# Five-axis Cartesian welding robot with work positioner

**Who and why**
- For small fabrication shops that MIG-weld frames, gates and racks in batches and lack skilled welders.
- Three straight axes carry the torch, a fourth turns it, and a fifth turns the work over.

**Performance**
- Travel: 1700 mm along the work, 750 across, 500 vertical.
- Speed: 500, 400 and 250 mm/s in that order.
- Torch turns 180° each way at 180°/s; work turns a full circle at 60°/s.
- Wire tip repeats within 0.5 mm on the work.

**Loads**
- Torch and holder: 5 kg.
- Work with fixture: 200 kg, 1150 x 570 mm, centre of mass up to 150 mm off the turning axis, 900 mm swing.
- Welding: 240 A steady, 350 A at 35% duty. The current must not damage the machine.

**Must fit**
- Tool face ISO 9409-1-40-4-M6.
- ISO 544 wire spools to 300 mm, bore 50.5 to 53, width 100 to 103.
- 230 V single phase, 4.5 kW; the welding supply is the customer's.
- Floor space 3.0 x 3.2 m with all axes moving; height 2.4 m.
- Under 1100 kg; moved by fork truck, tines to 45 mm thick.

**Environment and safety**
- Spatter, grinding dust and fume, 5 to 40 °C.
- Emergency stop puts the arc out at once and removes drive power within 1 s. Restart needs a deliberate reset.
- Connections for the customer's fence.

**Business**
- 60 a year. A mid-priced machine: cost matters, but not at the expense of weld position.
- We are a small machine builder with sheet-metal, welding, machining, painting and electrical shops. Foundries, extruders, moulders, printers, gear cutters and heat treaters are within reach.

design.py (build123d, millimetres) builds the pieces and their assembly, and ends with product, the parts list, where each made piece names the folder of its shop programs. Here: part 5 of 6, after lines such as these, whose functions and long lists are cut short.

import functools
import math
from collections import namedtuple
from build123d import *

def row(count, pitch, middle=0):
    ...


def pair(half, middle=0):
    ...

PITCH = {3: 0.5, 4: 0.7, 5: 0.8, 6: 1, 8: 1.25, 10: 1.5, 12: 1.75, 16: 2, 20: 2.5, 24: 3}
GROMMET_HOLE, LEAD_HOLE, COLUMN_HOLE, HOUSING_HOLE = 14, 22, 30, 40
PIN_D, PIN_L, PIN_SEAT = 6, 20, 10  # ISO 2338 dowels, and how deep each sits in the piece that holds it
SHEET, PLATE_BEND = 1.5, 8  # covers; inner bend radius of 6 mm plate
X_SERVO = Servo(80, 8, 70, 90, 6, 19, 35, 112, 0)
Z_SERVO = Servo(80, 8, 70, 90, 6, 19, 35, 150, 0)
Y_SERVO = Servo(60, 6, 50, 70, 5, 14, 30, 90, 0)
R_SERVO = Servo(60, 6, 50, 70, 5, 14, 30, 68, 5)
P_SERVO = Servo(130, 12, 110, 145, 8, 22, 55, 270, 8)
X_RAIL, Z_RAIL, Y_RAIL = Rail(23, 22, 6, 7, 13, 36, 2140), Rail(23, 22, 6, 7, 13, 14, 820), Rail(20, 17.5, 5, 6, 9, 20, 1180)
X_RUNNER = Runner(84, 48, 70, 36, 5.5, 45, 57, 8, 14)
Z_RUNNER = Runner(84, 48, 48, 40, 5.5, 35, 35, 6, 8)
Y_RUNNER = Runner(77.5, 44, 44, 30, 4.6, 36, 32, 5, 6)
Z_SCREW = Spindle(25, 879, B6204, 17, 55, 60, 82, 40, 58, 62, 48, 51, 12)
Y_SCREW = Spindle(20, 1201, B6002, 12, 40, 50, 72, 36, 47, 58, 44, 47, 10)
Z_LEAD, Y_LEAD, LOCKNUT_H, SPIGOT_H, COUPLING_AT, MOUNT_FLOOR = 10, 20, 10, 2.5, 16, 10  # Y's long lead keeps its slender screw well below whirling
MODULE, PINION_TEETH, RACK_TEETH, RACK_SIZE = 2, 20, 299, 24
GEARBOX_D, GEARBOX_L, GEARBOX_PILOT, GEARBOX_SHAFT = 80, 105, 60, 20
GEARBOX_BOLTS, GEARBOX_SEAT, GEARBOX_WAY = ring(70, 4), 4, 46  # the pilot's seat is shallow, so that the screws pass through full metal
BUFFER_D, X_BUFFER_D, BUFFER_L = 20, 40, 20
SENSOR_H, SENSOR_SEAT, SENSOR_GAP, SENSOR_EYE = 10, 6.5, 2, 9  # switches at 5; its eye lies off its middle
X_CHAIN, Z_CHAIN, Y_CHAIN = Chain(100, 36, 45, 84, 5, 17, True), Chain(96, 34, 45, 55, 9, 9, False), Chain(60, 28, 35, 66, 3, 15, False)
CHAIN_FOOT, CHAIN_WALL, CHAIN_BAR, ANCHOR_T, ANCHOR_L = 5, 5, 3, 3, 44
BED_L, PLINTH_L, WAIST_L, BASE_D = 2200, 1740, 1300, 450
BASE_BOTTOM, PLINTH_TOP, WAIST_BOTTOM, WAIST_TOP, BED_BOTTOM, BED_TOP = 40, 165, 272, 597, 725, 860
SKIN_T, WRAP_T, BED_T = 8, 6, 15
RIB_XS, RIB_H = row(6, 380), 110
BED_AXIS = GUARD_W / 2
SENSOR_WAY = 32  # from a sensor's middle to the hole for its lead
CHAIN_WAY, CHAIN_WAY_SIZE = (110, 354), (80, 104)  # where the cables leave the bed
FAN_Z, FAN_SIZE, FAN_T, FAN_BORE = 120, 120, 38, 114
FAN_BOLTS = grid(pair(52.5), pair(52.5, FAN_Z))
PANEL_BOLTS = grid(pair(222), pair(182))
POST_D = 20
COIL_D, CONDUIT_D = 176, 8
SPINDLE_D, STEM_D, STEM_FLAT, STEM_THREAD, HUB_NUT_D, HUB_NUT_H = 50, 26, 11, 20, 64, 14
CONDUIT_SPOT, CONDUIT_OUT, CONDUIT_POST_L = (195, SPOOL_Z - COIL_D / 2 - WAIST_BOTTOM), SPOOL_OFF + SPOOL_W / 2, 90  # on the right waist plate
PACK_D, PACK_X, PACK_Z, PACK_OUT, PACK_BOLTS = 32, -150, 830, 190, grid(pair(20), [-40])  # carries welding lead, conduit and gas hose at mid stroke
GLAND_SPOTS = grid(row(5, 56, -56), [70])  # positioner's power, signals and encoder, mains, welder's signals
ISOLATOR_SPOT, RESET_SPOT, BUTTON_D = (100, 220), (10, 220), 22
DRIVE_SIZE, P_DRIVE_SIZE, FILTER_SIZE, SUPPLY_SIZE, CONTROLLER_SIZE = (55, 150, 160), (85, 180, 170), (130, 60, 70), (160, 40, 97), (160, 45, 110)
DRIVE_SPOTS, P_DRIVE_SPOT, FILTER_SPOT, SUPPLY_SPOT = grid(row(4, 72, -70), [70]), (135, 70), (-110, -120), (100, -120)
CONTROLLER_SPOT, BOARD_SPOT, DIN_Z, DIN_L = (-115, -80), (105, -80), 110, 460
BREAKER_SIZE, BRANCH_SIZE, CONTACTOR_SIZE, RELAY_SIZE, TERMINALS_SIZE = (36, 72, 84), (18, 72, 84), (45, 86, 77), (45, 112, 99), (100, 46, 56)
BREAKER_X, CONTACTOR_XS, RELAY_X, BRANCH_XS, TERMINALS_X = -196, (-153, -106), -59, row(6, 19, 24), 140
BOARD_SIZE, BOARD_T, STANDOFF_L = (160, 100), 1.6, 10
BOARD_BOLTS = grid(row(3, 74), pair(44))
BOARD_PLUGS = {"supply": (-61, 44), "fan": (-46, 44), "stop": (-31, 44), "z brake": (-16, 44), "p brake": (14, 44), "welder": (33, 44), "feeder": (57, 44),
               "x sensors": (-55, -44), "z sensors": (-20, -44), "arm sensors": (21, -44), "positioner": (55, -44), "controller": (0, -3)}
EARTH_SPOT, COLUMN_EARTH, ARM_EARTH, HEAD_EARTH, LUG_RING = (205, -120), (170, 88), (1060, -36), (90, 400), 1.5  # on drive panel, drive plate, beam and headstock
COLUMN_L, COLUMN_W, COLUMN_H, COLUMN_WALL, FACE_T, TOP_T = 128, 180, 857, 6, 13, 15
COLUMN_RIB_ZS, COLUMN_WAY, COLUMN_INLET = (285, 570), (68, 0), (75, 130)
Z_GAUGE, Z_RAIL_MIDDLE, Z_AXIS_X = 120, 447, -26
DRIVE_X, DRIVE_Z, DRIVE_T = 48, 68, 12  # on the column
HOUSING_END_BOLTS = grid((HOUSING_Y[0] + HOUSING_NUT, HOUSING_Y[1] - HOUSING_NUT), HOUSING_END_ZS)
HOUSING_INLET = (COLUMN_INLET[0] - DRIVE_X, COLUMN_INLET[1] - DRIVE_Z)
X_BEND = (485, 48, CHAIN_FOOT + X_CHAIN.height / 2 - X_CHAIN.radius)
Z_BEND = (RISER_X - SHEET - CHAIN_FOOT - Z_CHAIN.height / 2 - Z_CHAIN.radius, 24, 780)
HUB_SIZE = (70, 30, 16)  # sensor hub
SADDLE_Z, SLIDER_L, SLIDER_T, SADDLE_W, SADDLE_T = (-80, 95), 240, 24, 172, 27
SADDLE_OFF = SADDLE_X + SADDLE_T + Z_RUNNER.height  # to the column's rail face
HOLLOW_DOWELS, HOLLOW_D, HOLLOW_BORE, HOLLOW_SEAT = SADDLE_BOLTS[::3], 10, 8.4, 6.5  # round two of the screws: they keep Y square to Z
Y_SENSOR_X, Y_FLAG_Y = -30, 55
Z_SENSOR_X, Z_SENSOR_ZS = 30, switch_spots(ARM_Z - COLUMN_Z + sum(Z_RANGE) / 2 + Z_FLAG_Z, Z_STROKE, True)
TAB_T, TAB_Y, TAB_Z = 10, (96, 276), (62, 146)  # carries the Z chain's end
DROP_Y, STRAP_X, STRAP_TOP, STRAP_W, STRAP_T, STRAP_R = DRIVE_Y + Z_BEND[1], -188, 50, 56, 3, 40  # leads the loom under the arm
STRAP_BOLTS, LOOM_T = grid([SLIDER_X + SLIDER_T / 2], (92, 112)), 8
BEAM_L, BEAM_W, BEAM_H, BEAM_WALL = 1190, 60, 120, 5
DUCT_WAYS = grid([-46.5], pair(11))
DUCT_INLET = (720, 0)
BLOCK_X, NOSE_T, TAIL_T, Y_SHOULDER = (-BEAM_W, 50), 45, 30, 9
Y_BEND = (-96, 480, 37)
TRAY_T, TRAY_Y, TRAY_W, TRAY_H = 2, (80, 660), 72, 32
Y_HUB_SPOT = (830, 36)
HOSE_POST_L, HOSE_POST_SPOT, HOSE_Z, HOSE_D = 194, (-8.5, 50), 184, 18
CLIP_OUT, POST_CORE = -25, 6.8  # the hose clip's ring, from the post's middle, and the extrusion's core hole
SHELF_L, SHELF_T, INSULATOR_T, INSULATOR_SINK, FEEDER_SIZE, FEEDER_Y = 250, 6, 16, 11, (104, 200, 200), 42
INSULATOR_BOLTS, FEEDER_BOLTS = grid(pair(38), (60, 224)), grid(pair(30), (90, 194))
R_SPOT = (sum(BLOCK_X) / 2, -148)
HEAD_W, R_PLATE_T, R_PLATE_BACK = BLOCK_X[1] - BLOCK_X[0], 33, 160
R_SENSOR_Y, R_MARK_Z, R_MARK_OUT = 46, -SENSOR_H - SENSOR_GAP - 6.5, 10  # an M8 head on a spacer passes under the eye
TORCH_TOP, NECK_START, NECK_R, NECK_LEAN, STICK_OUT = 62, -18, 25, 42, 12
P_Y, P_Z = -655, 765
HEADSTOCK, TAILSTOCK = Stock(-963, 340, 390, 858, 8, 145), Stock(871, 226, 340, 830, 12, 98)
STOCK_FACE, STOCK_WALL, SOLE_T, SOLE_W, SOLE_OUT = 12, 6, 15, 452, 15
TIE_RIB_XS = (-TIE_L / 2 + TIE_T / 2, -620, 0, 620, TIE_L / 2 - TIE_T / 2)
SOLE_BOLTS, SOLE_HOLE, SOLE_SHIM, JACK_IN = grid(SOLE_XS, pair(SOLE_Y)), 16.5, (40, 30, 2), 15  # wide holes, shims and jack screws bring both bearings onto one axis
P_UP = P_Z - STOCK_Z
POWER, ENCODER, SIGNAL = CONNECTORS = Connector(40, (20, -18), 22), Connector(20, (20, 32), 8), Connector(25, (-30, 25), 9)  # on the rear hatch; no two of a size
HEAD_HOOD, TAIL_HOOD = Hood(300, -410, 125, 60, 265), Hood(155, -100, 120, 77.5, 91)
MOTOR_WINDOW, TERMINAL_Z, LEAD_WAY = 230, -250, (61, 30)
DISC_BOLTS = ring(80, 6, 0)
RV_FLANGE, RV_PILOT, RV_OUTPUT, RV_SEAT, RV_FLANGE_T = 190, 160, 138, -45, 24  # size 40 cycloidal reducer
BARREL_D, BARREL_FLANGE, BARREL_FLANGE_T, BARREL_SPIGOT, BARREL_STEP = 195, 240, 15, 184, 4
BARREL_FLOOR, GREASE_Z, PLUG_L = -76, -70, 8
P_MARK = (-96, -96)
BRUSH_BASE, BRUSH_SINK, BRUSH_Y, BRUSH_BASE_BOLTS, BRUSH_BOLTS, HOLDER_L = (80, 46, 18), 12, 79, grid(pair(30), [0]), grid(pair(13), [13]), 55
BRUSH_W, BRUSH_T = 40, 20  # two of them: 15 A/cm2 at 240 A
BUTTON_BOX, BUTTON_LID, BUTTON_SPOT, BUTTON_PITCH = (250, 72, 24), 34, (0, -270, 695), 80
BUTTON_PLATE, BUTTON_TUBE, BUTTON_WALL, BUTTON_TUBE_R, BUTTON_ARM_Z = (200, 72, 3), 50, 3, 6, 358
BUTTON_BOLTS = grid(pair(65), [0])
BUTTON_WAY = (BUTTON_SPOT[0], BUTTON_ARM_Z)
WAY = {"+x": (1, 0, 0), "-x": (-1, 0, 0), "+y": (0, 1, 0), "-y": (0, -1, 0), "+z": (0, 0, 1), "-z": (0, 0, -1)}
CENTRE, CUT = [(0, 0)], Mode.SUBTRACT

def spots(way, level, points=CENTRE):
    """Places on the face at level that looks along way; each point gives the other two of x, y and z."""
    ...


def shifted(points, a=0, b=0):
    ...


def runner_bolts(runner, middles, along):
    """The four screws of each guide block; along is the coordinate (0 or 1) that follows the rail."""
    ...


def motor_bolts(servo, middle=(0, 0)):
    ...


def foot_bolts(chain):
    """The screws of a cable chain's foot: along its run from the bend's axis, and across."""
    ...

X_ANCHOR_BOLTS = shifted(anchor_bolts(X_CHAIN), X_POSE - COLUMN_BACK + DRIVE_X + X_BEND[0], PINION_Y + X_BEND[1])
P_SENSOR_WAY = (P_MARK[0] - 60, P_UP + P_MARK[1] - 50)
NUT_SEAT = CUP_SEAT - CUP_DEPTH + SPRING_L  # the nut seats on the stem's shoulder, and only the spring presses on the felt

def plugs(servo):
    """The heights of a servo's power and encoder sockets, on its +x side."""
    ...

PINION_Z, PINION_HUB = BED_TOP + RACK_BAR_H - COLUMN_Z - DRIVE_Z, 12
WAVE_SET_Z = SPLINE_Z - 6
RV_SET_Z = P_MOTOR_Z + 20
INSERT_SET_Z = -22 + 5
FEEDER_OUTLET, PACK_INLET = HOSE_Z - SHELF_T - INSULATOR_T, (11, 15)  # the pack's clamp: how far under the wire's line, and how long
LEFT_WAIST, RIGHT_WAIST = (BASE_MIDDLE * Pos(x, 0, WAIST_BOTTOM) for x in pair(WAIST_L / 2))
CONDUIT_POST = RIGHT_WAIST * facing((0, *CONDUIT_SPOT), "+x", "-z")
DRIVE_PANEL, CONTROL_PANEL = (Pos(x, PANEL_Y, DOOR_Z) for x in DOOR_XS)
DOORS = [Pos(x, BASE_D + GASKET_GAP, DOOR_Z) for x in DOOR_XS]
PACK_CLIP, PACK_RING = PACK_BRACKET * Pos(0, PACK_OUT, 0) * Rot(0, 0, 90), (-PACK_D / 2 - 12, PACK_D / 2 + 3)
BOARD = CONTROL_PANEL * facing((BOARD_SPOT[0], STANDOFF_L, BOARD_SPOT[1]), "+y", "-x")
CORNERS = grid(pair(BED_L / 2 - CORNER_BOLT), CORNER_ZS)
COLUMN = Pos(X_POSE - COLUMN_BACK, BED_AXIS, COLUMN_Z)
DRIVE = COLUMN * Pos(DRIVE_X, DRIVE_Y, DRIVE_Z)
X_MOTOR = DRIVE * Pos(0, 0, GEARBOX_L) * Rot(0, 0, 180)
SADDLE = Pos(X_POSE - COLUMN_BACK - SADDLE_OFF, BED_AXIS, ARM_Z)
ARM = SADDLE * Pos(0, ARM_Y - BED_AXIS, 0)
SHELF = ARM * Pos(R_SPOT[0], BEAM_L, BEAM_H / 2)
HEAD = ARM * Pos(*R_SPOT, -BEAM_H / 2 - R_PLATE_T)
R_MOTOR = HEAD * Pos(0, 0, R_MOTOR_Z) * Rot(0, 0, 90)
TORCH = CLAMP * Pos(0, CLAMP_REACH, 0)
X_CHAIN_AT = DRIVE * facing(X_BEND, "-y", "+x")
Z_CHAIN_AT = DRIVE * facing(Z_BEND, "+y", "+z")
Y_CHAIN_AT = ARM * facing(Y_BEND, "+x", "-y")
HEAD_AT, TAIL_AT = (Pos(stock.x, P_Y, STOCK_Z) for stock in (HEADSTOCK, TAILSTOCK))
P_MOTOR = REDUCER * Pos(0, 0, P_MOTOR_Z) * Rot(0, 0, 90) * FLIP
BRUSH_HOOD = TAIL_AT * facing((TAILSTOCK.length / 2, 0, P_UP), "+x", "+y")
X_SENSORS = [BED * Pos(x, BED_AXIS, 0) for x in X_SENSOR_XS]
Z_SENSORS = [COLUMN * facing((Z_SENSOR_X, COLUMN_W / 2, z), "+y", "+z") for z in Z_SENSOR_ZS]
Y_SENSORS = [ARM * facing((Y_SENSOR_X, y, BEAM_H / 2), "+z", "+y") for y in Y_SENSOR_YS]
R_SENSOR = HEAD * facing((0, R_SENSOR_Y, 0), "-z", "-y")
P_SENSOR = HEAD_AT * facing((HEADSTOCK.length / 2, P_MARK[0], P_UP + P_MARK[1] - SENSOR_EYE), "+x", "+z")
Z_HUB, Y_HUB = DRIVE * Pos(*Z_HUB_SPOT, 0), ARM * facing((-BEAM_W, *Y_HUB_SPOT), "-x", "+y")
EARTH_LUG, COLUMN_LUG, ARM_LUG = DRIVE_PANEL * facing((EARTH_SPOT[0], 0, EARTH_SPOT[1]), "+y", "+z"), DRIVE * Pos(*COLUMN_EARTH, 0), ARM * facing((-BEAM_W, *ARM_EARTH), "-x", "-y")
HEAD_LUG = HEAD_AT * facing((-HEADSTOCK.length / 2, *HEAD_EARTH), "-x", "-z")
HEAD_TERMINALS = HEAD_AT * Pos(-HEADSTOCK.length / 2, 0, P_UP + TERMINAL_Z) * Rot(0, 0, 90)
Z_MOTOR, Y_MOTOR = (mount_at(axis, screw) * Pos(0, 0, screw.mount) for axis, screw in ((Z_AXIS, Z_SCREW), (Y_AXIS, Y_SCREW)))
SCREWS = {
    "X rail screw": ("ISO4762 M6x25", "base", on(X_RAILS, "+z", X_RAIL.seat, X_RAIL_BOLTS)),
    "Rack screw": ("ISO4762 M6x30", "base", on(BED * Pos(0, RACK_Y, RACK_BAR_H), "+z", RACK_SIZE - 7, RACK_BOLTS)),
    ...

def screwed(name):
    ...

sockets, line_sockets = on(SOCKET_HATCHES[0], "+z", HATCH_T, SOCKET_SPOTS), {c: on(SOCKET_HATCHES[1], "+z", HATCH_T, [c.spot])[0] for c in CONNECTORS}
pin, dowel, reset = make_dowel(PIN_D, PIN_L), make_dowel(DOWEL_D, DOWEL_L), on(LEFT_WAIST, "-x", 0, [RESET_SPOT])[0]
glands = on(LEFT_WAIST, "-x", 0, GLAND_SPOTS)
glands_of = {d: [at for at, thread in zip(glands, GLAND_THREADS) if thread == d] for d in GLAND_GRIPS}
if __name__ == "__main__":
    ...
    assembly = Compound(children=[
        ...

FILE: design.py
        *screwed("Z nut bracket screw"),  # Z nut bracket screw
        *screwed("Slider screw"),  # Slider screw
        *screwed("Y block screw"),  # Y block screw
        *screwed("Y nut screw"),  # Y nut screw
        *screwed("Y nut bracket screw"),  # Y nut bracket screw
        *screwed("Bridge screw"),  # Bridge screw
        *screwed("Strap screw"),  # Strap screw
        *screwed("Y flag screw"),  # Y flag screw
        *screwed("Z flag screw"),  # Z flag screw
        *screwed("Z bracket screw"),  # Z bracket screw
        *screwed("Y bracket screw"),  # Y bracket screw
        *screwed("Y rail screw"),  # Y rail screw
        *screwed("Nose screw"),  # Nose screw
        *screwed("Y post screw"),  # Y post screw
        *screwed("Tail screw"),  # Tail screw
        *screwed("Y motor screw"),  # Y motor screw
        *screwed("Arm cover screw"),  # Arm cover screw
        *screwed("Tray screw"),  # Tray screw
        *screwed("Y chain screw"),  # Y chain screw
        *screwed("Y sensor screw"),  # Y sensor screw
        *screwed("Y hub screw"),  # Y hub screw
        *screwed("Arm earth screw"),  # Arm earth screw
        *screwed("Post stud"),  # Post stud
        *screwed("Clip screw"),  # Clip screw
        *screwed("Shelf screw"),  # Shelf screw
        *screwed("Insulator screw"),  # Insulator screw
        *screwed("Feeder screw"),  # Feeder screw
        *screwed("Head screw"),  # Head screw
        *screwed("Spline screw"),  # Spline screw
        *screwed("R motor screw"),  # R motor screw
        *screwed("R sensor screw"),  # R sensor screw
        *screwed("Head cover screw"),  # Head cover screw
        *screwed("Wave set screw"),  # Wave set screw
        *screwed("Cup screw"),  # Cup screw
        *screwed("Flange end screw"),  # Flange end screw
        *screwed("Flange screw"),  # Flange screw
        *screwed("Flange set screw"),  # Flange set screw
        *screwed("Home mark"),  # Home mark
        *screwed("Pivot screw"),  # Pivot screw
        *screwed("Pinch screw"),  # Pinch screw
        *screwed("Sole screw"),  # Sole screw
        *screwed("Jack screw"),  # Jack screw
        *screwed("Barrel screw"),  # Barrel screw
        *screwed("Reducer screw"),  # Reducer screw
        *screwed("P motor screw"),  # P motor screw
        *screwed("P sensor screw"),  # P sensor screw
        *screwed("Terminal screw"),  # Terminal screw
        *screwed("Head earth screw"),  # Head earth screw
        *screwed("Tail bearing screw"),  # Tail bearing screw
        *screwed("Brush base screw"),  # Brush base screw
        *screwed("Brush screw"),  # Brush screw
        *screwed("Hood screw"),  # Hood screw
        *screwed("Hatch screw"),  # Hatch screw
        *screwed("Button box screw"),  # Button box screw
        *screwed("Input set screw"),  # Input set screw
        *screwed("Insert set screw"),  # Insert set screw
        *screwed("Faceplate screw"),  # Faceplate screw
        *screwed("Output screw"),  # Output screw
        *screwed("P flag screw"),  # P flag screw
        *screwed("Return disc screw"),  # Return disc screw
        *screwed("Frame screw"),  # Frame screw
    ])

    WORLD, JACKET, ORANGE, SCREENED, GREY_PVC, EARTH = Pos(), "black rubber", "#d9701e plastic", "#3c4650 plastic", "grey plastic", "#9bb52a plastic"

    def way(body, datum, *points):
        """Corners of a cable's way on one body, from a datum; a fourth number is the radius of the bend."""
        return [(body, (datum * Pos(*p[:3])).position, p[3] if len(p) > 3 else 0) for p in points]

    def cable(d, finish, *ways):
        corners = sum(ways, [])
        runs = [b[1] - a[1] for a, b in zip(corners, corners[1:])]
        turns = [0] + [math.tan(math.radians(a.get_angle(b)) / 2) for a, b in zip(runs, runs[1:])] + [0]
        wanted = [turn * (corner[2] or 3.5 * d) for turn, corner in zip(turns, corners)]
        share = [min(1, run.length / max(a + b, 1e-9)) for run, a, b in zip(runs, wanted, wanted[1:])]
        through = []
        for k, (body, corner, _) in enumerate(corners):
            for side, run in ((-1, k - 1), (1, k)):
                if 0 <= run < len(runs):
                    heading = runs[run].normalized()
                    point = corner + heading * side * wanted[k] * min(share[max(k - 1, 0):k + 1])
                    if not through or (point - Vector(through[-1][1])).length > 2:
                        through.append([body, [round(v, 1) for v in point], [round(v, 3) for v in heading]])
        return {"d": d, "finish": finish, "through": through}

    def abreast(corners, off):
        """The way of one cable of a loom: it starts so far off the middle line."""
        runs = [(b[1] - a[1]).normalized() for a, b in zip(corners, corners[1:])]
        out = []
        for (body, corner, radius), before, after in zip(corners, runs[:1] + runs, runs + runs[-1:]):
            mitre = off - before * (off.dot(before + after) / before.dot(before + after))
            off = mitre - after * mitre.dot(after)
            out.append((body, corner + mitre, radius))
        return out

    def round_chain(body, datum, chain, sides, shift=0):
        return way(body, datum, *[(chain.radius, side * chain.radius, shift, 2 * chain.radius) for side in sides])

    # The loom: up through the bed, round the X chain, up the riser, over the Z chain, along the strap under the arm and round the Y chain.
    # From the X chain on it lies in one layer, and its thickest cable, 7 mm, bends at 7.8 d or more
    LOOM_SHIFT, LOW_RUN, RISER, RISER_Y = 11, CHAIN_FOOT + X_CHAIN.height / 2 - 2 * X_CHAIN.radius + DRIVE.position.Z, Z_BEND[0] + Z_CHAIN.radius, 70
    LOOM_Y, DROP_X, LOOP_X, LOOP_Z, TOP_RUN = CHAIN_WAY[1] + LOOM_SHIFT, SADDLE_OFF + DRIVE_X + Z_BEND[0] - Z_CHAIN.radius, STRAP_X - STRAP_T - LOOM_T / 2, SADDLE_Z[0] - STRAP_T - LOOM_T / 2, Y_BEND[2] + Y_CHAIN.radius
    BRACKET_X, UPPER_RUN, Y_RUN = X_ANCHOR_BOLTS[0][0], X_BEND[2] + X_CHAIN.radius, Y_BEND[2] - Y_CHAIN.radius
    TO_COLUMN = (way("base", WORLD, (CHAIN_WAY[0], LOOM_Y, BED_BOTTOM), (CHAIN_WAY[0], LOOM_Y, LOW_RUN, 45), (BRACKET_X, LOOM_Y, LOW_RUN))
                 + round_chain("column", X_CHAIN_AT, X_CHAIN, (-1, 1), -LOOM_SHIFT) + way("column", DRIVE, (250, X_BEND[1] + LOOM_SHIFT, UPPER_RUN, 100)))

    TO_ARM = (TO_COLUMN + way("column", DRIVE, (150, RISER_Y, UPPER_RUN, 100), (RISER, RISER_Y, UPPER_RUN, 60), (RISER, RISER_Y, 235, 100), (RISER, Z_BEND[1], 345, 100))
              + round_chain("column", Z_CHAIN_AT, Z_CHAIN, (1, -1)) + way("saddle", SADDLE, (DROP_X, DROP_Y, TAB_Z[1]), (DROP_X, DROP_Y, LOOP_Z, 32), (LOOP_X, DROP_Y, LOOP_Z, STRAP_R + STRAP_T + LOOM_T / 2), (LOOP_X, DROP_Y, TOP_RUN, 45), (Y_BEND[0], DROP_Y, TOP_RUN, 45), (Y_BEND[0], 40, TOP_RUN))
              + round_chain("arm", Y_CHAIN_AT, Y_CHAIN, (-1, 1)) + way("arm", ARM, (Y_BEND[0], TRAY_Y[1] - 40, Y_RUN, 100)))

    # The pack: welding lead, wire conduit, gas hose and feeder control hang free in one sleeve, from the feeder to the bracket at mid stroke. Its 2.4 m reach all strokes and stay off the floor
    PACK_START, RING_Y, RING_Z = SHELF_T + INSULATOR_T + FEEDER_OUTLET - PACK_INLET[0], BASE_D + PACK_OUT + PACK_RING[0], PACK_Z + PACK_RING[1]
    PACK = (way("arm", SHELF, (0, FEEDER_Y + FEEDER_SIZE[1] + PACK_INLET[1], PACK_START), (0, 410, PACK_START, 170), (-260, 470, 40, 250), (-320, 500, -380, 500))
            + way("base", WORLD, (0, 900, 420, 250), (-480, 840, 420, 220), (-450, RING_Y, RING_Z, 220), (PACK_X + 40, RING_Y, RING_Z)))

    def in_pack(d, finish, x, z, *rest):
        return cable(d, finish, abreast(PACK, Vector(x, 0, z)), *rest)

    def to_welder(k):
        return way("base", WORLD, (-20 + 18 * k, RING_Y + 8 - 8 * k, RING_Z, 90), (-20 + 18 * k, RING_Y + 40, 8, 120), (100 + 25 * k, 1150, 8))

    def in_loom(d, finish, slot, start, loom, *rest):
        """From the base into a place of the loom, and on from its end."""
        run = abreast(loom, Vector(slot[1], -slot[0], 0))
        foot, last = run[0][1], start[-1][1]
        feed = way("base", WORLD, *([(last.X, foot.Y, last.Z)] if len(start) == 1 else []), (foot.X, foot.Y, last.Z))
        return cable(d, finish, start, feed, run, *rest)

    def terminal(panel, size, spot, upper, aside=0):
        return way("base", panel, (spot[0] + aside, size[1] + 10, spot[1] + (size[2] / 2 - 14) * (1 if upper else -1)))

    def on_rail(size, x, upper, aside=0):
        return way("base", CONTROL_PANEL, (x + aside, size[1] - 18, DIN_Z + (size[2] / 2 - 5) * (1 if upper else -1)))

    def on_board(name, aside=0):
        return way("base", BOARD, (BOARD_PLUGS[name][0] + aside, BOARD_PLUGS[name][1], BOARD_T + 8))

    def out_to(start, lane):
        return start + way("base", WORLD, (start[0][1].X, lane, start[0][1].Z))

    def jumper(d, finish, start, end, lane):
        return cable(d, finish, out_to(start, lane), out_to(end, lane)[::-1])

    def plug(body, datum, servo, which, side, lead):
        """Into a motor's power (0) or encoder (1) plug: straight (side 0) or from one side."""
        x, z = servo.frame / 2 + 8, plugs(servo)[which]
        return way(body, datum, *([(x, side * (11 + lead), z), (x, side * 11, z)] if side else [(x + 5 + lead, 0, z), (x + 5, 0, z)]))

    def through_gland(k, inside, outside=0):
        return way("base", glands[k], (0, 0, 26 + outside), (0, 0, -inside))

    def from_floor(k):
        return way("base", LEFT_WAIST, (-520, GLAND_SPOTS[k][0], 10 - WAIST_BOTTOM), (-330, GLAND_SPOTS[k][0], 10 - WAIST_BOTTOM, 90), (-260, *GLAND_SPOTS[k], 160), (40, *GLAND_SPOTS[k]))

    def sensor_lead(body, datum, *points):
        return way(body, datum, (-15, 0, SENSOR_H / 2), *points)

    def hub_port(body, datum, k, lead=16):
        return way(body, datum, (row(4, 11)[k], 0, HUB_SIZE[2] + 6 + lead), (row(4, 11)[k], 0, HUB_SIZE[2] + 6))

    def drive(k, upper, aside=0):
        return terminal(DRIVE_PANEL, *((P_DRIVE_SIZE, P_DRIVE_SPOT) if k == 4 else (DRIVE_SIZE, DRIVE_SPOTS[k])), upper, aside)

    def filter_at(upper, aside=0):
        return terminal(DRIVE_PANEL, FILTER_SIZE, FILTER_SPOT, upper, aside)

    def supply_at(upper, aside=0):
        return terminal(DRIVE_PANEL, SUPPLY_SIZE, SUPPLY_SPOT, upper, aside)

    def controller_at(upper, aside=0):
        return terminal(CONTROL_PANEL, CONTROLLER_SIZE, CONTROLLER_SPOT, upper, aside)

    def row_at(aside, up=0):
        return way("base", CONTROL_PANEL, (TERMINALS_X + aside, TERMINALS_SIZE[1], DIN_Z + up))

    def up_column(which, x, y):
        """From the drive housing into the column, up through its ribs, and into a plug of the Z motor."""
        height, plug_z = HOUSING_INLET[1] + y, plugs(Z_SERVO)[which]
        return (way("column", DRIVE, (190, 20 + x, height, 40), (110, -36, height, 40), (HOUSING_INLET[0] + x, -36, height))
                + way("column", COLUMN, (COLUMN_INLET[0] + x, y, COLUMN_INLET[1] + y), (COLUMN_WAY[0] + x, y, COLUMN_RIB_ZS[0] - 40))
                + way("column", Z_MOTOR, (COLUMN_WAY[0] - Z_AXIS_X + x, y, plug_z), (Z_SERVO.frame / 2 + 13, y, plug_z)))

    def in_duct(z, inlet):
        """From the arm's side into the beam's duct, and out through the nose block."""
        x = DUCT_WAYS[0][0]
        return way("arm", ARM, (-BEAM_W - 40, DUCT_INLET[0] + 3, inlet), (x, DUCT_INLET[0] + 3, inlet), (x, DUCT_INLET[0] - 120, z), (x, -NOSE_T - 4, z))

    def along_arm(x, z, y):
        return way("arm", ARM, (Y_BEND[0] + x, TRAY_Y[1] + 70, Y_RUN + z, 100), (Y_BEND[0] + x, y, Y_RUN + z))

    def into_feeder(y, z, x=0):
        return way("arm", SHELF, (Y_BEND[0] - R_SPOT[0] + x, y, z), (-FEEDER_SIZE[0] / 2, y, z))

    def headstock_terminal(aside, upper):
        return way("base", HEAD_TERMINALS, (aside, TERMINALS_SIZE[1] + 10, 14 if upper else -14), (aside, TERMINALS_SIZE[1] + 50, 14 if upper else -14), (aside * 0.4, TERMINALS_SIZE[1] + 50, -100 + (8 if upper else -8)), (aside * 0.4, -60, -100 + (8 if upper else -8)))

    def behind_socket(socket, lead=60):
        return way("base", socket, (0, 0, -16 - lead), (0, 0, -16))

    def from_plug(connector, lead, radius):
        return way("base", line_sockets[connector], (0, 0, 30), (0, 0, 2 * connector.thread + 15 + lead, radius))

    def branch(k, upper):
        return on_rail(BRANCH_SIZE, BRANCH_XS[k], upper)

    Y_DRIVE, R_DRIVE, Z_DRIVE, X_DRIVE, P_DRIVE = range(5)
    CABLES = [
        # motors
        in_loom(7, ORANGE, (28, 4.5), drive(X_DRIVE, False, 10), TO_COLUMN, way("column", DRIVE, (150, 44, 80, 40), (-48, 44, 95), (-48, 44, GEARBOX_L + plugs(X_SERVO)[0])), plug("column", X_MOTOR, X_SERVO, 0, -1, 0)[1:]),
        in_loom(6, SCREENED, (28, -4.5), drive(X_DRIVE, True, 10), TO_COLUMN, way("column", DRIVE, (150, 44, 90, 40), (-56, 44, 110), (-48, 52, GEARBOX_L + plugs(X_SERVO)[1])), plug("column", X_MOTOR, X_SERVO, 1, -1, 0)[1:]),
        in_loom(7, ORANGE, (36, 4.5), drive(Z_DRIVE, False, 10), TO_COLUMN, up_column(0, -3, -4)),
        in_loom(6, SCREENED, (36, -4.5), drive(Z_DRIVE, True, 10), TO_COLUMN, up_column(1, 5, 0)),
        in_loom(5, JACKET, (43, 4.5), on_board("z brake"), TO_COLUMN, up_column(0, -3, 4)),
        in_loom(7, ORANGE, (-1, 0), drive(Y_DRIVE, False, 10), TO_ARM, along_arm(-30, 0, BEAM_L + 60), plug("arm", Y_MOTOR, Y_SERVO, 0, 0, 82)),
        in_loom(6, SCREENED, (6.5, 0), drive(Y_DRIVE, True, 10), TO_ARM, along_arm(-30, 9, BEAM_L + 90), plug("arm", Y_MOTOR, Y_SERVO, 1, 0, 82)),
        in_loom(7, ORANGE, (14, 0), drive(R_DRIVE, False, 10), TO_ARM, way("arm", ARM, (-BEAM_W - 56, DUCT_INLET[0] + 3, -5)), in_duct(DUCT_WAYS[0][1], -5)[1:], plug("arm", R_MOTOR, R_SERVO, 0, 1, 30)),
        in_loom(6, SCREENED, (21.5, 0), drive(R_DRIVE, True, 10), TO_ARM, way("arm", ARM, (-BEAM_W - 56, DUCT_INLET[0] + 3, 2)), in_duct(DUCT_WAYS[1][1] - 2, 2)[1:], plug("arm", R_MOTOR, R_SERVO, 1, 1, 30)),
        # earth
        in_loom(4, EARTH, (49, 0), row_at(42, 14), TO_COLUMN, way("column", COLUMN_LUG, (50, 0, 3), (20, 0, 3))),
        in_loom(4, EARTH, (-22.5, 0), row_at(42, -14), TO_ARM, along_arm(22, -8, ARM_EARTH[0] - 110), way("arm", ARM_LUG, (55, 0, 3), (20, 0, 3))),
        cable(4, EARTH, way("base", HEAD_LUG, (20, 0, 3), (45, 0, 3)), way("base", HEAD_AT, (-215, 20, P_UP + TERMINAL_Z - 100), (-100, 20, P_UP + TERMINAL_Z - 100)), behind_socket(line_sockets[POWER], 50)),
        # sensors
        in_loom(5, GREY_PVC, (43, -4.5), on_board("z sensors"), TO_COLUMN, way("column", Z_HUB, (55, 0, HUB_SIZE[2] / 2), (HUB_SIZE[0] / 2, 0, HUB_SIZE[2] / 2))),
        in_loom(6, GREY_PVC, (-8.5, 0), on_board("arm sensors"), TO_ARM, way("arm", ARM, (Y_BEND[0], DUCT_INLET[0] - 30, Y_RUN), (Y_BEND[0] + 10, DUCT_INLET[0] - 10, Y_HUB_SPOT[1])), way("arm", Y_HUB, (-70, 0, HUB_SIZE[2] / 2), (-HUB_SIZE[0] / 2, 0, HUB_SIZE[2] / 2))),
        *[cable(4, GREY_PVC, sensor_lead("base", at, (-SENSOR_WAY, 0, SENSOR_H / 2), (-SENSOR_WAY, 0, -65 - 5 * k)), way("base", WORLD, (on_board("x sensors")[0][1].X + 5 - 5 * k, BED_AXIS, BED_TOP - 65 - 5 * k)), out_to(on_board("x sensors", 5 * k - 5), BED_AXIS)[::-1]) for k, at in enumerate(X_SENSORS)],
        *[cable(4, GREY_PVC, sensor_lead("column", at, (-24, 0, SENSOR_H / 2), (-44, 30 - 5 * k, 3)), way("column", COLUMN, (Z_SENSOR_X + 30 - 5 * k, COLUMN_W / 2 + 3, 166), (COLUMN_INLET[0] - 5 + 5 * k, COLUMN_W / 2 + 12, COLUMN_INLET[1] + 14)),
                way("column", DRIVE, (HOUSING_INLET[0] - 5 + 5 * k, -40, HOUSING_INLET[1] + 14)), hub_port("column", Z_HUB, k, 54)) for k, at in enumerate(Z_SENSORS)],
        *[cable(4, GREY_PVC, sensor_lead("arm", at, (-32, 0, SENSOR_H / 2), (-32 - 20 * k, 24 - 5 * k, 3)), way("arm", ARM, (Y_SENSOR_X - 24 + 5 * k, Y_HUB_SPOT[0] + row(4, 11)[k + 1], BEAM_H / 2 + 3), (-BEAM_W - 38, Y_HUB_SPOT[0] + row(4, 11)[k + 1], BEAM_H / 2 + 6)), hub_port("arm", Y_HUB, k + 1)) for k, at in enumerate(Y_SENSORS)],
        cable(4, GREY_PVC, sensor_lead("arm", R_SENSOR, (-SENSOR_WAY, 0, SENSOR_H / 2)), way("arm", HEAD, (0, R_SENSOR_Y + SENSOR_WAY, 70), (DUCT_WAYS[1][0] - R_SPOT[0], R_SENSOR_Y + SENSOR_WAY, R_PLATE_T + BEAM_H / 2 + DUCT_WAYS[1][1] + 4)),
              in_duct(DUCT_WAYS[1][1] + 4, 8)[::-1], hub_port("arm", Y_HUB, 0)),
        cable(4, GREY_PVC, sensor_lead("base", P_SENSOR, (-30, 0, SENSOR_H / 2)), way("base", HEAD_AT, (HEADSTOCK.length / 2 + 12, P_MARK[0] - 5, P_SENSOR_WAY[1] - 40, 30), (HEADSTOCK.length / 2 + 30, P_SENSOR_WAY[0], P_SENSOR_WAY[1] - 50, 30), (HEADSTOCK.length / 2 + 30, *P_SENSOR_WAY), (100, *P_SENSOR_WAY)),
              headstock_terminal(-36, True)[::-1]),
        # welding circuit, gas and wire
        in_loom(7, GREY_PVC, (-16, 0), on_board("feeder"), TO_ARM, along_arm(-6, -5, BEAM_L + 160), into_feeder(160, 50)),
        in_pack(16, JACKET, 0, -7, to_welder(0)), in_pack(8, "#2a62c4 plastic", 9.5, 6, to_welder(1)), in_pack(8, JACKET, -9.5, 6, to_welder(2)),
        in_pack(CONDUIT_D, "#3a2a30 plastic", 0, PACK_INLET[0], way("base", WORLD, (90, RING_Y, RING_Z, 250), (380, 900, 90, 250), (720, 900, 150, 250)), way("base", CONDUIT_POST, (0, 130, CONDUIT_OUT, 300), (0, -POST_D, CONDUIT_OUT))),
        cable(1.2, "copper", way("base", CONDUIT_POST, (0, -CONDUIT_SPOT[0], CONDUIT_OUT), (0, -POST_D, CONDUIT_OUT))),
        cable(HOSE_D, JACKET, way("arm", ARM * Pos(HOSE_POST_SPOT[0], 0, BEAM_H / 2 + HOSE_Z), (R_SPOT[0] - HOSE_POST_SPOT[0], BEAM_L + FEEDER_Y - 30, 0), (0, BEAM_L - 80, 0, 900), (CLIP_OUT, 600, -38, 2500), (CLIP_OUT, 130, 0, 600), (CLIP_OUT, -30, 0, 250), (-3, -220, -115, 400), (3, -345, -250, 180)),
              way("torch", TORCH, (0, -8, TORCH_TOP + 130, 300), (0, 0, TORCH_TOP + 40, 300), (0, 0, TORCH_TOP))),
        cable(16, "#b3262a rubber", way("base", BRUSH_HOOD, (BRUSH_W / 2 + 10, BRUSH_Y, LEAD_WAY[1]), (LEAD_WAY[0], 48, LEAD_WAY[1], 70), (LEAD_WAY[0], TAIL_HOOD.bottom - 80, LEAD_WAY[1], 250), (80, -340, 52, 600), (170, -470, 60, 400), (330, 8 - P_Z, 130, 150), (420, 8 - P_Z, 300))),
        # positioner
        cable(POWER.cable, JACKET, from_plug(POWER, 35, 90), way("base", WORLD, (-935, -250, 175, 250), (-900, -120, 190, 250), (-870, GLAND_SPOTS[0][0] + BASE_D / 2, WAIST_BOTTOM + GLAND_SPOTS[0][1], 120)), through_gland(0, 15)),
        *[cable(connector.cable, finish, from_plug(connector, 40, 60), way("base", WORLD, (x, -260, 190, 80), (x - 40, -180, 40, 50), (-930, GLAND_SPOTS[k][0] + BASE_D / 2, 200, 200), (-820, GLAND_SPOTS[k][0] + BASE_D / 2, WAIST_BOTTOM + GLAND_SPOTS[k][1], 120)), through_gland(k, 15))
          for connector, finish, k, x in ((SIGNAL, JACKET, 1, -970), (ENCODER, SCREENED, 2, -1020))],
        *[cable(d, finish, way("base", glands[k], (a, b, -15), (a, b, -55)), way("base", WORLD, (-540, lane, WAIST_BOTTOM + 110 + lift)), out_to(end, lane)[::-1]) for d, finish, k, a, b, lane, lift, end in (
            (11, ORANGE, 0, -4, 0, 275, 10, drive(P_DRIVE, False, 20)), (6, SCREENED, 2, 0, 0, 288, 25, drive(P_DRIVE, True, 20)), (5, JACKET, 0, 6, -4, 240, -10, on_board("p brake")),
            (6, GREY_PVC, 1, -4, 0, 250, -20, on_board("positioner")), (6, "#e2b320 plastic", 1, 4, 0, 262, -5, on_rail(RELAY_SIZE, RELAY_X, False, -6)),
            (4, EARTH, 0, 0, 8, 228, 35, row_at(30, 14)), (5, SCREENED, 1, 0, 5, 236, -30, controller_at(True, 30)))],
        *[cable(d, finish, plug("base", P_MOTOR, P_SERVO, k, 1, 110)[::-1], way("base", HEAD_AT, (40 - 130 * k, 121, 400)), behind_socket(line_sockets[connector], 70 + 20 * k)) for d, finish, k, connector in ((11, ORANGE, 0, POWER), (6, SCREENED, 1, ENCODER))],
        cable(8, JACKET, headstock_terminal(36, False), behind_socket(line_sockets[SIGNAL])), cable(8, JACKET, headstock_terminal(12, False), behind_socket(sockets[0])), cable(8, JACKET, headstock_terminal(-12, False), behind_socket(sockets[1])),
        cable(8, JACKET, way("base", HEAD_AT, (*BUTTON_SPOT[:2], BUTTON_SPOT[2] + 14), (*BUTTON_SPOT[:2], BUTTON_ARM_Z), (BUTTON_WAY[0], -125, BUTTON_ARM_Z)), headstock_terminal(0, True)[::-1]),
        # mains and 24 V
        cable(14, JACKET, from_floor(3), way("base", LEFT_WAIST, (160, GLAND_SPOTS[3][0], GLAND_SPOTS[3][1]), (160, ISOLATOR_SPOT[0], ISOLATOR_SPOT[1] - 10), (60, ISOLATOR_SPOT[0], ISOLATOR_SPOT[1] - 10))),
        cable(10, JACKET, way("base", LEFT_WAIST, (60, ISOLATOR_SPOT[0], ISOLATOR_SPOT[1] + 10), (110, ISOLATOR_SPOT[0], ISOLATOR_SPOT[1] + 10), (180, 80, 350)), out_to(on_rail(BREAKER_SIZE, BREAKER_X, True), 305)[::-1]),
        cable(8, GREY_PVC, from_floor(4), way("base", WORLD, (-520, 300, WAIST_BOTTOM + 30)), out_to(on_board("welder"), 300)[::-1]),
        jumper(10, JACKET, on_rail(BREAKER_SIZE, BREAKER_X, False), filter_at(False, 30), 235), jumper(10, JACKET, filter_at(True, 30), on_rail(CONTACTOR_SIZE, CONTACTOR_XS[0], True), 250),
        jumper(8, JACKET, on_rail(CONTACTOR_SIZE, CONTACTOR_XS[0], False), on_rail(CONTACTOR_SIZE, CONTACTOR_XS[1], True), 160), jumper(8, JACKET, on_rail(CONTACTOR_SIZE, CONTACTOR_XS[1], False), row_at(-42), 175),
        *[jumper(9 if k == P_DRIVE else 7, JACKET, row_at(-28 + 12 * k), branch(k, True), 150 + 9 * k) for k in range(5)],
        *[jumper(9 if k == P_DRIVE else 7, JACKET, branch(k, False), drive(k, False, -12), 305 - 11 * k) for k in range(5)],
        jumper(7, JACKET, filter_at(True, -30), branch(5, True), 240), jumper(5, JACKET, branch(5, False), drive(P_DRIVE, False, 3), 250), *[jumper(5, JACKET, drive(k + 1, False, -1), drive(k, False, -1), 245) for k in range(4)],
        jumper(7, JACKET, branch(5, False), supply_at(False, -50), 140), jumper(5, EARTH, row_at(42), way("base", EARTH_LUG, (18, 0, 5)), 200),
        cable(5, EARTH, way("base", LEFT_WAIST, (60, ISOLATOR_SPOT[0] - 14, ISOLATOR_SPOT[1]), (95, ISOLATOR_SPOT[0] - 14, ISOLATOR_SPOT[1]), (130, 40, 30)), out_to(way("base", EARTH_LUG, (13, 0, 5)), 265)[::-1]),
        jumper(5, "#2a62c4 plastic", supply_at(True, 20), on_board("supply"), 150), jumper(5, "#2a62c4 plastic", supply_at(True, 40), controller_at(False, -50), 130),
        jumper(5, "#2a62c4 plastic", supply_at(True, 60), on_rail(RELAY_SIZE, RELAY_X, True, -6), 190), jumper(5, "#e2b320 plastic", on_rail(RELAY_SIZE, RELAY_X, False, 6), on_board("stop"), 170),
        *[jumper(4, "#e2b320 plastic", on_rail(RELAY_SIZE, RELAY_X, True, 6), on_rail(CONTACTOR_SIZE, x, True, 15), 165 + 8 * k) for k, x in enumerate(CONTACTOR_XS)],
        jumper(4, "#e2b320 plastic", on_rail(RELAY_SIZE, RELAY_X, True, -16), drive(P_DRIVE, True, 32), 270), *[jumper(4, "#e2b320 plastic", drive(k + 1, True, 19), drive(k, True, 19), 255) for k in range(4)],
        cable(4, "#e2b320 plastic", way("base", reset, (0, 0, -40), (0, 0, -90)), way("base", WORLD, (-520, 315, 600)), out_to(on_rail(RELAY_SIZE, RELAY_X, False, 16), 315)[::-1]),
        cable(4, JACKET, out_to(on_board("fan"), 395), way("base", DOORS[0], (0, -55, FAN_Z), (0, -FAN_T + 4, FAN_Z))),
        jumper(9, GREY_PVC, controller_at(False, 40), on_board("controller"), 125), jumper(5, SCREENED, controller_at(True, -50), drive(P_DRIVE, True, -5), 260),
        *[jumper(5, SCREENED, drive(k + 1, True, -16), drive(k, True, -4), 245) for k in range(4)],
    ]

    # ============================================================ what each piece is
    BLACK, BLUE, GREY, BRIGHT = "#141416 paint", "#1b5cb5 paint", "#686b6b paint", "aluminium"
    S235, DC01, C45, ALLOY, PHENOLIC = "mild steel S235", "steel DC01", "steel C45", "aluminium 6061-T6", "phenolic laminate"
    MADE = [
        (S235, BLACK, ["Base front", "Base back", "Plinth end", "Bed end", "Spool waist", "Inlet waist", "Base floor", "Bed rib", "Bed plate", "Foot bar", "Rail pad", "Rack bar", "Guard bar", "X stop", "Panel boss", "Conduit post",
                       "Carriage", "Column foot", "Column shell", "Column face", "Column rib", "Column top", "Drive ledge", "Z stop post", "Drive plate", "Feeder shelf", "Floor tie", "Tie rib", "Tie pad", "Tie lug",
                       "Headstock sole", "Headstock face", "Headstock end", "Headstock front", "Headstock back", "Headstock top", "Tailstock sole", "Tailstock face", "Tailstock end", "Tailstock side", "Tailstock top",
                       "Gusset", "Reducer barrel", "Faceplate", "Frame lug", "Lug web", "Frame side", "Frame end", "Frame pad", "Button bracket", "Button post", "Button arm", "Pack bracket"]),
        (S235, "zinc steel", ["X flag", "Y flag", "Z flag", "P flag", "Chain bridge", "Spool spindle", "Y stop post", "Loom strap"]),
        ("stainless steel 304", "steel", ["Sole shim"]),
        ("spring steel", "steel", ["Drag spring"]),
        (DC01, BLUE, ["Front guard", "End guard", "Z side cover", "Cap", "Cap side", "Cap lid", "Housing front", "Housing back", "Housing roof", "Housing end", "Head cover", "Head lid", "Socket hatch", "Drive hatch", "Tail hatch",
                      "End hatch", "Motor hood rim", "Motor hood wrap", "Motor hood face", "Brush hood rim", "Brush hood wrap", "Brush hood face"]),
        (DC01, BLACK, ["Rear guard", "Door", "Chain tray"]),
        ("aluminium 5052-H32", BRIGHT, ["Drive panel", "Control panel"]),
        ("aluminium 5052-H32", GREY, ["Arm cover", "Z cover strip"]),
        ("aluminium 6063-T6", "black anodised aluminium", ["Beam"]),
        ("aluminium 6063-T6", BRIGHT, ["Hose post"]),
        (ALLOY, "black anodised aluminium", ["Z bearing plate", "Head floor", "Nose block", "Hub nut", "Drag cup"]),
        (ALLOY, BRIGHT, ["Z motor mount", "Y motor mount", "Saddle", "Slider", "Z nut bracket", "Y nut bracket", "Y bearing plate", "Gear housing", "R motor flange", "Torch holder", "Torch link", "Torch clamp", "Chain tab"]),
        (C45, "steel", ["R spindle", "Torch flange"]),
        (C45, "zinc steel", ["Tail shaft"]),
        (PHENOLIC, "#6b4226 plastic", ["Torch sleeve", "Feeder insulator", "Brush insulator", "Faceplate insulator", "Bearing insulator"]),
        ("PA12", "black plastic", ["Pinion guard"]),
        ("copper", "copper", ["Return disc"]),
        ("FR4", "green plastic", ["Interface board"]),
    ]

    def threads(way, level, points, d, depth, male=False, pitch=None):
        return [{"male": male, "d": d, "pitch": pitch or PITCH[d], "from": tuple(at.position), "to": tuple((at * Pos(0, 0, -depth)).position)} for at in spots(way, level, points)]

    def bought(name, grams, finish="steel", material="steel", tapped=()):
        return {"bought": name, "grams": grams, "finish": finish, "material": material, **({"threads": tapped} if tapped else {})}

    def guide(axis, rail, runner, name, rail_grams, block_grams):
        return {f"{axis} rail": bought(name, rail_grams), f"{axis} block": bought(name, block_grams, tapped=threads("+z", runner.height, runner_bolts(runner, CENTRE, 0), runner.bolt, runner.depth))}

    def motor(axis, name, case, rotor):
        return {f"{axis} motor": bought(name, case, "#202224 paint", "aluminium"), f"{axis} rotor": bought(name, rotor)}

    def screw_drive(axis, screw, name, grams, nut, thrust, rings, floating):
        bore, _, width = screw.bearing
        return {f"{axis} ball screw": bought(name, grams, tapped=threads("+z", 2 * width + LOCKNUT_H + 2, CENTRE, bore, LOCKNUT_H + 4, True, 1)), f"{axis} ball nut": bought(name, nut),
                f"{axis} thrust inner": bought(thrust, rings[0]), f"{axis} thrust outer": bought(thrust, rings[1]), f"{axis} float inner": {"bought": floating}, f"{axis} float outer": {"bought": floating},
                f"{axis} shim": bought(f"shim ring for a {screw.bearing[1]} mm bearing, 0.3 to 0.7 thick", rings[2]), f"{axis} locknut": bought(f"bearing locknut M{bore}x1", 30, "blackened steel", tapped=threads("+z", LOCKNUT_H, CENTRE, bore, LOCKNUT_H, pitch=1)),
                f"{axis} coupling": bought(f"disc coupling with clamp hubs, {screw.coupling} x {screw.coupling_l}", screw.coupling * 5, BRIGHT, "aluminium")}

    def cable_chain(axis, chain, grams):
        name, side = f"cable chain {chain.height} x {chain.width} R{chain.radius} with dividers and end brackets", -1 if chain.inner else 1
        foot = threads("-y" if chain.inner else "+y", chain.radius + side * (chain.height / 2 + CHAIN_FOOT), foot_bolts(chain), 4, CHAIN_FOOT + CHAIN_BAR + 1)
        return {f"{axis} chain": bought(name, grams, "black plastic", "PA6-GF30", foot), f"{axis} chain bracket": bought(name, 60, "black plastic", "PA6-GF30")}

    def electrical(name, grams, finish="#c9cac6 plastic", tapped=()):
        return bought(name, grams, finish, "PC-ABS V0", tapped)

    GEARBOX, WAVE, CYCLOID = "planetary reducer 80, 10:1, with input clamp", "strain wave component set, size 17, 50:1", "cycloidal reducer 40E, 121:1, 412 N m"
    RACK_SET, BUTTON_SET, BRUSH_SET = "rack and pinion set, module 2, 20 teeth, hardened", "push-button box 24 V with start, stop and two-channel emergency stop", "twin holder with two sprung copper-graphite brushes 40 x 20, 400 A"
    GLANDS = {"Large gland": 32, "Medium gland": 25, "Small gland": 16}
    TAIL_UNIT, WIRE = "piloted flange bearing unit 210, self-aligning, floating", "reel of welding wire 1.2 mm"
    AIR_FILTER, ENCODER_KIND = "cabinet filter 150 x 150 with G3 mat, IP54", "17-bit multi-turn absolute encoder"
    LINES = {"Power": (POWER, "keyed metal servo power connector, 4 x 70 A and 2 brake poles, earth first", 190), "Encoder": (ENCODER, "keyed screened metal encoder connector, 12 poles", 45), "Signal": (SIGNAL, "keyed metal signal connector, 19 poles, 24 V", 70)}
    BUFFER, X_BUFFER = (bought(f"rubber buffer {d} x {BUFFER_L} M{stud}", grams, "black rubber", "rubber NR", threads("+z", 0, CENTRE, stud, 10, True)) for d, stud, grams in ((BUFFER_D, 6, 12), (X_BUFFER_D, 8, 50)))
    R_BEARING = "sealed angular-contact bearing 7005, 25 degrees, paired back to back"
    SENSOR, HUB = electrical("inductive proximity sensor 24 V 0.3 W, range 5 mm, normally closed", 25, "#e2b320 plastic"), electrical("sensor distributor, four M8 ports, 24 V", 60, "black plastic")
    pieces = {name: {"folder": name.lower().replace(" ", "_"), "material": material, "finish": finish} for material, finish, names in MADE for name in names}
    pieces["Spool spindle"]["threads"] = threads("+z", NUT_SEAT + HUB_NUT_H + 2, CENTRE, STEM_THREAD, HUB_NUT_H - 1, True, 1.5)
    pieces["Hub nut"]["threads"] = threads("+z", HUB_NUT_H, CENTRE, STEM_THREAD, HUB_NUT_H, pitch=1.5)
    pieces["Reducer barrel"]["threads"] = [t for way, y in zip(("-y", "+y"), pair(BARREL_D / 2)) for t in threads(way, y, [(0, GREASE_Z)], 10, (BARREL_D - RV_PILOT) / 2, pitch=1)]
    pieces |= {name: {"bought": standard} for name, (standard, _, _) in SCREWS.items()}
    # These clamp less than their diameter of metal, too little to keep a preload, so they are bought with a locking patch on the thread, which still holds after a cover has been off
    for name in ("Front guard", "Rear guard", "Corner", "Door", "Pack clip", "Panel", "Unit", "Side cover", "Z strip", "Cap", "Housing", "Housing end", "Z nut bracket", "Bridge", "Strap", "Y flag",
                 "Arm cover", "Tray", "Clip", "Head cover", "Cup", "Flange end", "Pivot", "Jack", "Hood", "Hatch"):
        pieces[f"{name} screw"]["bought"] += " with nylon patch DIN 267-28"
    for name in ("Front guard screw", "Corner screw"):
        pieces[name]["finish"] = "zinc steel"
    for name, (connector, kind, grams) in LINES.items():
        pieces[f"{name} socket"] = bought(kind, grams, "nickel", "zinc", threads("+z", 0, CENTRE, connector.thread, 16, True, 1.5))
        pieces[f"{name} plug"] = bought(kind, 2 * grams, "nickel", "zinc")
        pieces[f"{name} socket nut"] = bought(f"socket locknut M{connector.thread}x1.5", connector.thread / 2, "nickel", "brass", threads("+z", 5, CENTRE, connector.thread, 5, pitch=1.5))
    pieces |= guide("X", X_RAIL, X_RUNNER, "profile rail guide 25 with flanged blocks", 6900, 590) | guide("Z", Z_RAIL, Z_RUNNER, "profile rail guide 25 with square blocks", 2630, 510)
    pieces |= guide("Y", Y_RAIL, Y_RUNNER, "profile rail guide 20 with square blocks", 2600, 300)
    pieces |= motor("X", f"AC servo motor 750 W 2.4 N m with {ENCODER_KIND}", 1700, 700) | motor("Z", f"AC servo motor 750 W 2.4 N m with 24 V brake and {ENCODER_KIND}", 2400, 800)
    pieces |= motor("Y", f"AC servo motor 400 W 1.27 N m with {ENCODER_KIND}", 850, 350) | motor("R", f"AC servo motor 200 W 0.64 N m with {ENCODER_KIND}", 550, 200)
    pieces |= motor("P", f"AC servo motor 2 kW 6.4 N m with 24 V brake and {ENCODER_KIND}", 7500, 3500)
    pieces |= screw_drive("Z", Z_SCREW, "ball screw 25 x 10", 3300, 520, "angular-contact bearing 7204", (35, 65, 2.5), "BEARING 6204") | screw_drive("Y", Y_SCREW, "ball screw 20 x 20", 2730, 360, "angular-contact bearing 7002", (10, 20, 1), "BEARING 6002")
    pieces |= cable_chain("X", X_CHAIN, 1900) | cable_chain("Z", Z_CHAIN, 1400) | cable_chain("Y", Y_CHAIN, 700)
    pieces |= {
        "X buffer": X_BUFFER, "Z buffer": BUFFER, "Y buffer": BUFFER, "X sensor": SENSOR, "Z sensor": SENSOR, "Y sensor": SENSOR, "R sensor": SENSOR, "P sensor": SENSOR, "Z sensor hub": HUB, "Y sensor hub": HUB,
        "Base foot": bought("bolt-down levelling foot M20, pad 80", 700, "zinc steel", tapped=threads("+z", 72, CENTRE, 20, 57, True)), "Base foot nut": {"bought": "ISO4032 M20"},
        "Tie foot": bought("levelling foot M16, pad 50", 280, "zinc steel", tapped=threads("+z", 125, CENTRE, 16, 116, True)), "Tie foot nut": {"bought": "ISO4032 M16"},
        **dict.fromkeys(["Insulator washer", "Feeder washer", "Brush base washer"], {"bought": "ISO7089 M6"}), "Ledge washer": {"bought": "ISO7089 M10"}, "Earth lug": bought("earth ring lug M5 with serrated lock washer", 3, "tin", "copper"),
        **dict.fromkeys(["Sole washer", "Faceplate washer", "Output washer", "Tail bearing washer"], {"bought": "ISO7089 M12"}), "Filter nut": {"bought": "ISO4032 M4"},
        **dict.fromkeys(["Output bush", "Tail bearing bush"], bought("insulating flange bush for M12, glass-epoxy", 4, "#b9c48a plastic", "FR4")),
        **dict.fromkeys(["Beam dowel", "Head dowel", "Holder dowel"], {"bought": f"ISO2338 {PIN_D}x{PIN_L}"}), "Top dowel": {"bought": "ISO2338 10x30"}, "Hollow dowel": bought(f"hollow dowel {HOLLOW_D} m6 x {HOLLOW_BORE} x 12", 2.2),
        "Floor anchor": bought("wedge anchor M12 with washer and nut", 45, "zinc steel"), "Flange end washer": bought("shaft end washer 6.6 x 24 x 4", 13, "blackened steel"),
        "Grease plug": bought("screw plug DIN 906 M10x1", 3, "zinc steel", tapped=threads("+z", 0, CENTRE, 10, PLUG_L, True, 1)), "Cable tie": bought("cable tie 200 x 4.8", 1.3, "black plastic", "PA6"),
        "Pack clip": bought("rubber-lined P-clip DIN 3016, 32 x 15", 22, "zinc steel"), "Door gasket": bought("self-adhesive foam sealing strip 20 x 3", 18, "black rubber", "foam"),
        "Filter grille": bought(AIR_FILTER, 170, "#c9cac6 plastic", "ABS V0"), "Filter mat": bought(AIR_FILTER, 4, "white felt", "felt"),
        "Reset button": electrical("push button 22 mm, 24 V, for the safety relay's reset", 40, "#2a62c4 plastic", threads("+z", 0, CENTRE, BUTTON_D, 40, True, 1)),
        "Reset button nut": bought("locknut M22x1", 3, "black plastic", "PA6", threads("+z", 6, CENTRE, BUTTON_D, 6, pitch=1)),

        **{name: bought(f"rubber grommet for a {hole} mm hole, {wall} mm wall", grams, "black rubber", "rubber EPDM") for name, hole, wall, grams in (
            ("Bed grommet", GROMMET_HOLE, BED_T, 3.5), ("Button grommet", GROMMET_HOLE, STOCK_WALL, 1.5), ("Sensor grommet", GROMMET_HOLE, STOCK_FACE, 2.5), ("Lead grommet", LEAD_HOLE, SHEET, 1.8), ("Column grommet", COLUMN_HOLE, COLUMN_WALL, 3.5), ("Housing grommet", HOUSING_HOLE, SHEET, 3))},
        "Clinch nut": {"bought": "CLINCH M4"}, "Column dowel": {"bought": "ISO2338 10x30"}, "Flange key": bought("parallel key DIN 6885 A 6 x 6 x 16", 5),
        "R bearing inner": bought(R_BEARING, 25), "R bearing outer": bought(R_BEARING, 50), "R shim": bought("shim ring for a 47 mm bearing, 0.3 to 0.7 thick", 2.5), "Motor seal": {"bought": "ORING 110x2"}, "Reducer seal": {"bought": "ORING 156x2"},
        "Loom grommet": bought("split rubber cable entry 80 x 104", 110, "black rubber", "rubber EPDM"), "Hose clip": bought("rubber-lined P-clip DIN 3016, 18 x 15", 14, "zinc steel"), "Mark spacer": bought("steel spacer 8.4 x 12 x 10", 4.5),
        "Hub lock screw": bought("set screw M6 x 12 with brass pad", 2, "blackened steel", tapped=threads("+z", 0, CENTRE, 6, 12, True)),
        "R locknut": bought("bearing locknut M25x1.5", 25, "blackened steel", tapped=threads("+z", 7, CENTRE, 25, 7, pitch=1.5)),
        "Lifting eye": bought("lifting eye bolt DIN 580 M12", 170, "zinc steel", tapped=threads("+z", 0, CENTRE, 12, 20, True)),
        "Rack": bought(RACK_SET, 7600), "Pinion": bought(RACK_SET, 260, tapped=threads("-x", -19, [(0, RACK_SIZE + PINION_HUB / 2)], 6, 9)),
        "Gearbox": bought(GEARBOX, 1500, BRIGHT, tapped=threads("-z", 0, GEARBOX_BOLTS, 6, 12) + threads("+z", GEARBOX_L, motor_bolts(X_SERVO), 6, 15)),
        "Gearbox input": bought(GEARBOX, 200), "Gearbox output": bought(GEARBOX, 400),
        "Flexspline": bought(WAVE, 35), "Circular spline": bought(WAVE, 60), "Wave generator": bought(WAVE, 75, tapped=threads("-x", -13, [(0, WAVE_SET_Z)], 4, 6)),
        "Reducer case": bought(CYCLOID, 3800, "blackened steel"), "Reducer output": bought(CYCLOID, 5500, tapped=threads("+z", 0, DISC_BOLTS, 12, 20)),
        "Reducer input": bought(CYCLOID, 400, tapped=threads("-x", -18, [(0, RV_SET_Z)], 6, 7)),
        "Tail bearing": bought(TAIL_UNIT, 2100, "#24402c paint", "cast iron"), "Tail bearing insert": bought(TAIL_UNIT, 700, tapped=threads("+y", 33, [(0, INSERT_SET_Z)], 6, 8)),
        "Brush holder": bought(BRUSH_SET, 700, "brass", "brass"), "Brush": bought(BRUSH_SET, 130, "#3a3030 plastic", "copper graphite"),
        "Torch": bought("machine MIG torch 350 A, air-cooled", 900, "nickel", "brass"),
        "Wire feeder": bought("four-roll wire feeder 24 V 80 W in a closed insulating case, with gas valve and inch input", 4200, "#202224 plastic", "PA6-GF30", threads("-z", 0, FEEDER_BOLTS, 6, 12)),
        "Reel": bought(WIRE, 650, "#8a8474 plastic", "PS"), "Wire coil": bought(WIRE, 5000, "copper"), "Drag washer": bought("felt washer 50.5 x 76 x 6", 5, "grey felt", "felt"),
        "Servo drive": electrical("AC servo drive 230 V, to 750 W, with safe torque off and control supply input", 1200, "#2c2e30 plastic"), "P servo drive": electrical("AC servo drive 230 V 2 kW with safe torque off and control supply input", 2400, "#2c2e30 plastic"),
        "Mains filter": bought("mains filter 250 V 30 A", 700), "Power supply": bought("switch-mode power supply 230 V to 24 V 10 A", 700, BRIGHT, "aluminium"),
        "Motion controller": electrical("five-axis motion controller 24 V 12 W", 600), "DIN rail": bought("DIN rail EN 60715 35 x 7.5", 155, "zinc steel"),
        "Breaker": electrical("miniature circuit breaker 230 V C25", 230), "Contactor": electrical("contactor 32 A with mirror contact, coil 24 V 5 W", 480),
        **{name: electrical(f"miniature circuit breaker 230 V C{amps}", 120) for name, amps in (("Drive breaker", 10), ("P drive breaker", 16), ("Control breaker", 6))},
        "Safety relay": electrical("two-channel safety relay 24 V 4 W with monitored reset, instant and 0.5 s delayed contacts", 350, "#e2b320 plastic"),
        "Terminal row": electrical("terminal blocks 32 A with earth terminals", 250, "grey plastic"), "Headstock terminals": electrical("terminal strip 24 A with earth terminal", 200, "grey plastic"),
        "Standoff": bought("hexagon spacer M3 x 10, male and female", 2, "brass", "brass", threads("+z", 0, CENTRE, 3, 6, True) + threads("+z", STANDOFF_L, CENTRE, 3, 7)),
        "Fan": electrical("fan 120 x 38, 24 V 6 W", 260, "black plastic", threads("+y", 0, shifted(FAN_BOLTS, 0, -FAN_Z), 4, 12)), "Isolator": electrical("lockable mains isolator switch 230 V 32 A", 220, "#c0281e plastic"),
        **{name: bought(f"cable gland M{d}x1.5", d, "black plastic", "PA6", threads("+z", 0, CENTRE, d, 15, True, 1.5)) for name, d in GLANDS.items()},
        **{f"{name} nut": bought(f"gland locknut M{d}x1.5", d / 5, "black plastic", "PA6", threads("+z", 6, CENTRE, d, 6, pitch=1.5)) for name, d in GLANDS.items()},
        "Socket": bought("keyed circular signal socket M28x1, 24 V", 55, "black plastic", "PA6", threads("+z", 0, CENTRE, 28, 16, True, 1)), "Socket nut": bought("socket locknut M28x1", 8, "nickel", "brass", threads("+z", 5, CENTRE, 28, 5, pitch=1)),
        "Button box": electrical(BUTTON_SET, 190, "#1c1c1e plastic", threads("-z", 0, BUTTON_BOLTS, 4, 8)), "Button box lid": electrical(BUTTON_SET, 130, "#eab61e plastic"),
        "Start button": electrical(BUTTON_SET, 50, "#1f8a55 plastic"), "Emergency stop": electrical(BUTTON_SET, 70, "#c0281e plastic"), "Stop button": electrical(BUTTON_SET, 50, "#c0281e plastic"),
    }

    COUNT = {name: len(places) for name, (_, _, places) in SCREWS.items()}
    COUNT |= dict.fromkeys(["Plinth end", "Bed end", "Foot bar", "Rail pad", "X stop", "X buffer", "X rail", "End guard", "Contactor", "Door", "Column dowel", "Column rib", "Z buffer", "Z rail", "Z thrust inner",
                            "Z thrust outer", "Z side cover", "Y rail", "Y stop post", "Y thrust inner", "Y thrust outer", "R bearing inner", "R bearing outer", "Torch link", "Tailstock side", "Lifting eye",
                            "Socket", "Socket nut", "Tail hatch", "Faceplate", "Frame side", "Frame end", "Frame pad", "Brush base washer", "Brush", "Door gasket", "Filter grille", "Filter mat",
                            "Top dowel", "Hollow dowel", "Head dowel", "Grease plug"], 2)
    COUNT |= dict.fromkeys(["X sensor", "Z sensor", "Y sensor", "Ledge washer", "Bed grommet", "Cable tie"], 3)
    COUNT |= dict.fromkeys(["Base foot", "Base foot nut", "Servo drive", "X block", "Z block", "Y block", "Tie pad", "Tie foot", "Tie foot nut", "Frame lug", "Lug web", "Insulator washer", "Feeder washer", "Earth lug",
                            "Y buffer", "Beam dowel", "Tie lug", "Drive breaker", "Filter nut", "Tail bearing washer", "Tail bearing bush"], 4)
    COUNT |= dict.fromkeys(["Faceplate washer", "Output washer", "Output bush"], len(DISC_BOLTS)) | dict.fromkeys(["Sole washer", "Sole shim"], 2 * len(SOLE_BOLTS))
    COUNT |= {"Bed rib": len(RIB_XS), "Clinch nut": 2 * len(CORNERS) + len(HOUSING_END_BOLTS), "Panel boss": 2 * len(PANEL_BOLTS), "Standoff": len(BOARD_BOLTS), "Tie rib": len(TIE_RIB_XS), "Gusset": 8, "Floor anchor": 8}
    COUNT |= {name + nut: len(glands_of[d]) for name, d in GLANDS.items() for nut in ("", " nut")}

    def each(names):
        """The copies of some pieces: "Door, Gusset-1..4, Tie rib-2"."""
        copies = []
        for name in names.split(", "):
            piece, _, numbers = name.partition("-")
            first, _, last = numbers.partition("..")
            copies += [f"{piece}-{k}" for k in range(int(first or 1), int(last or first or COUNT.get(piece, 1)) + 1)]
        return copies

    def body(name, names):
        return each(names) + [copy for screw, (_, carrier, _) in SCREWS.items() if carrier == name for copy in each(screw)]

    def join(how, first, second):
        return [[a, b, how] for a in each(first) for b in each(second)]

    def one_by_one(how, first, second):
        return [[a, b, how] for a, b in zip(each(first), each(second))]

    # ============================================================ order of assembly
    def put(names, way="+z", travel=60):
        return [{"put": [names] if names.startswith("@") else each(names), "from": WAY[way], "travel": travel}]

    def drive_in(names, clear=5):
        """Screws go in along their own axes, from so far clear of their holes."""
        ways = {}
        for copy in each(names):
            name, _, number = copy.partition("-")
            standard, _, places = SCREWS[name]
            way = tuple(round(v, 3) + 0 for v in Plane(places[int(number) - 1]).z_dir)
            ways.setdefault((way, int(standard.rpartition("x")[2]) + clear), []).append(copy)
        return [{"put": copies, "from": way, "travel": travel} for (way, travel), copies in ways.items()]

    def aside(name, way, travel, *stages):
        return [{"group": name, "steps": sum(stages, [])}] + put("@" + name, way, travel)
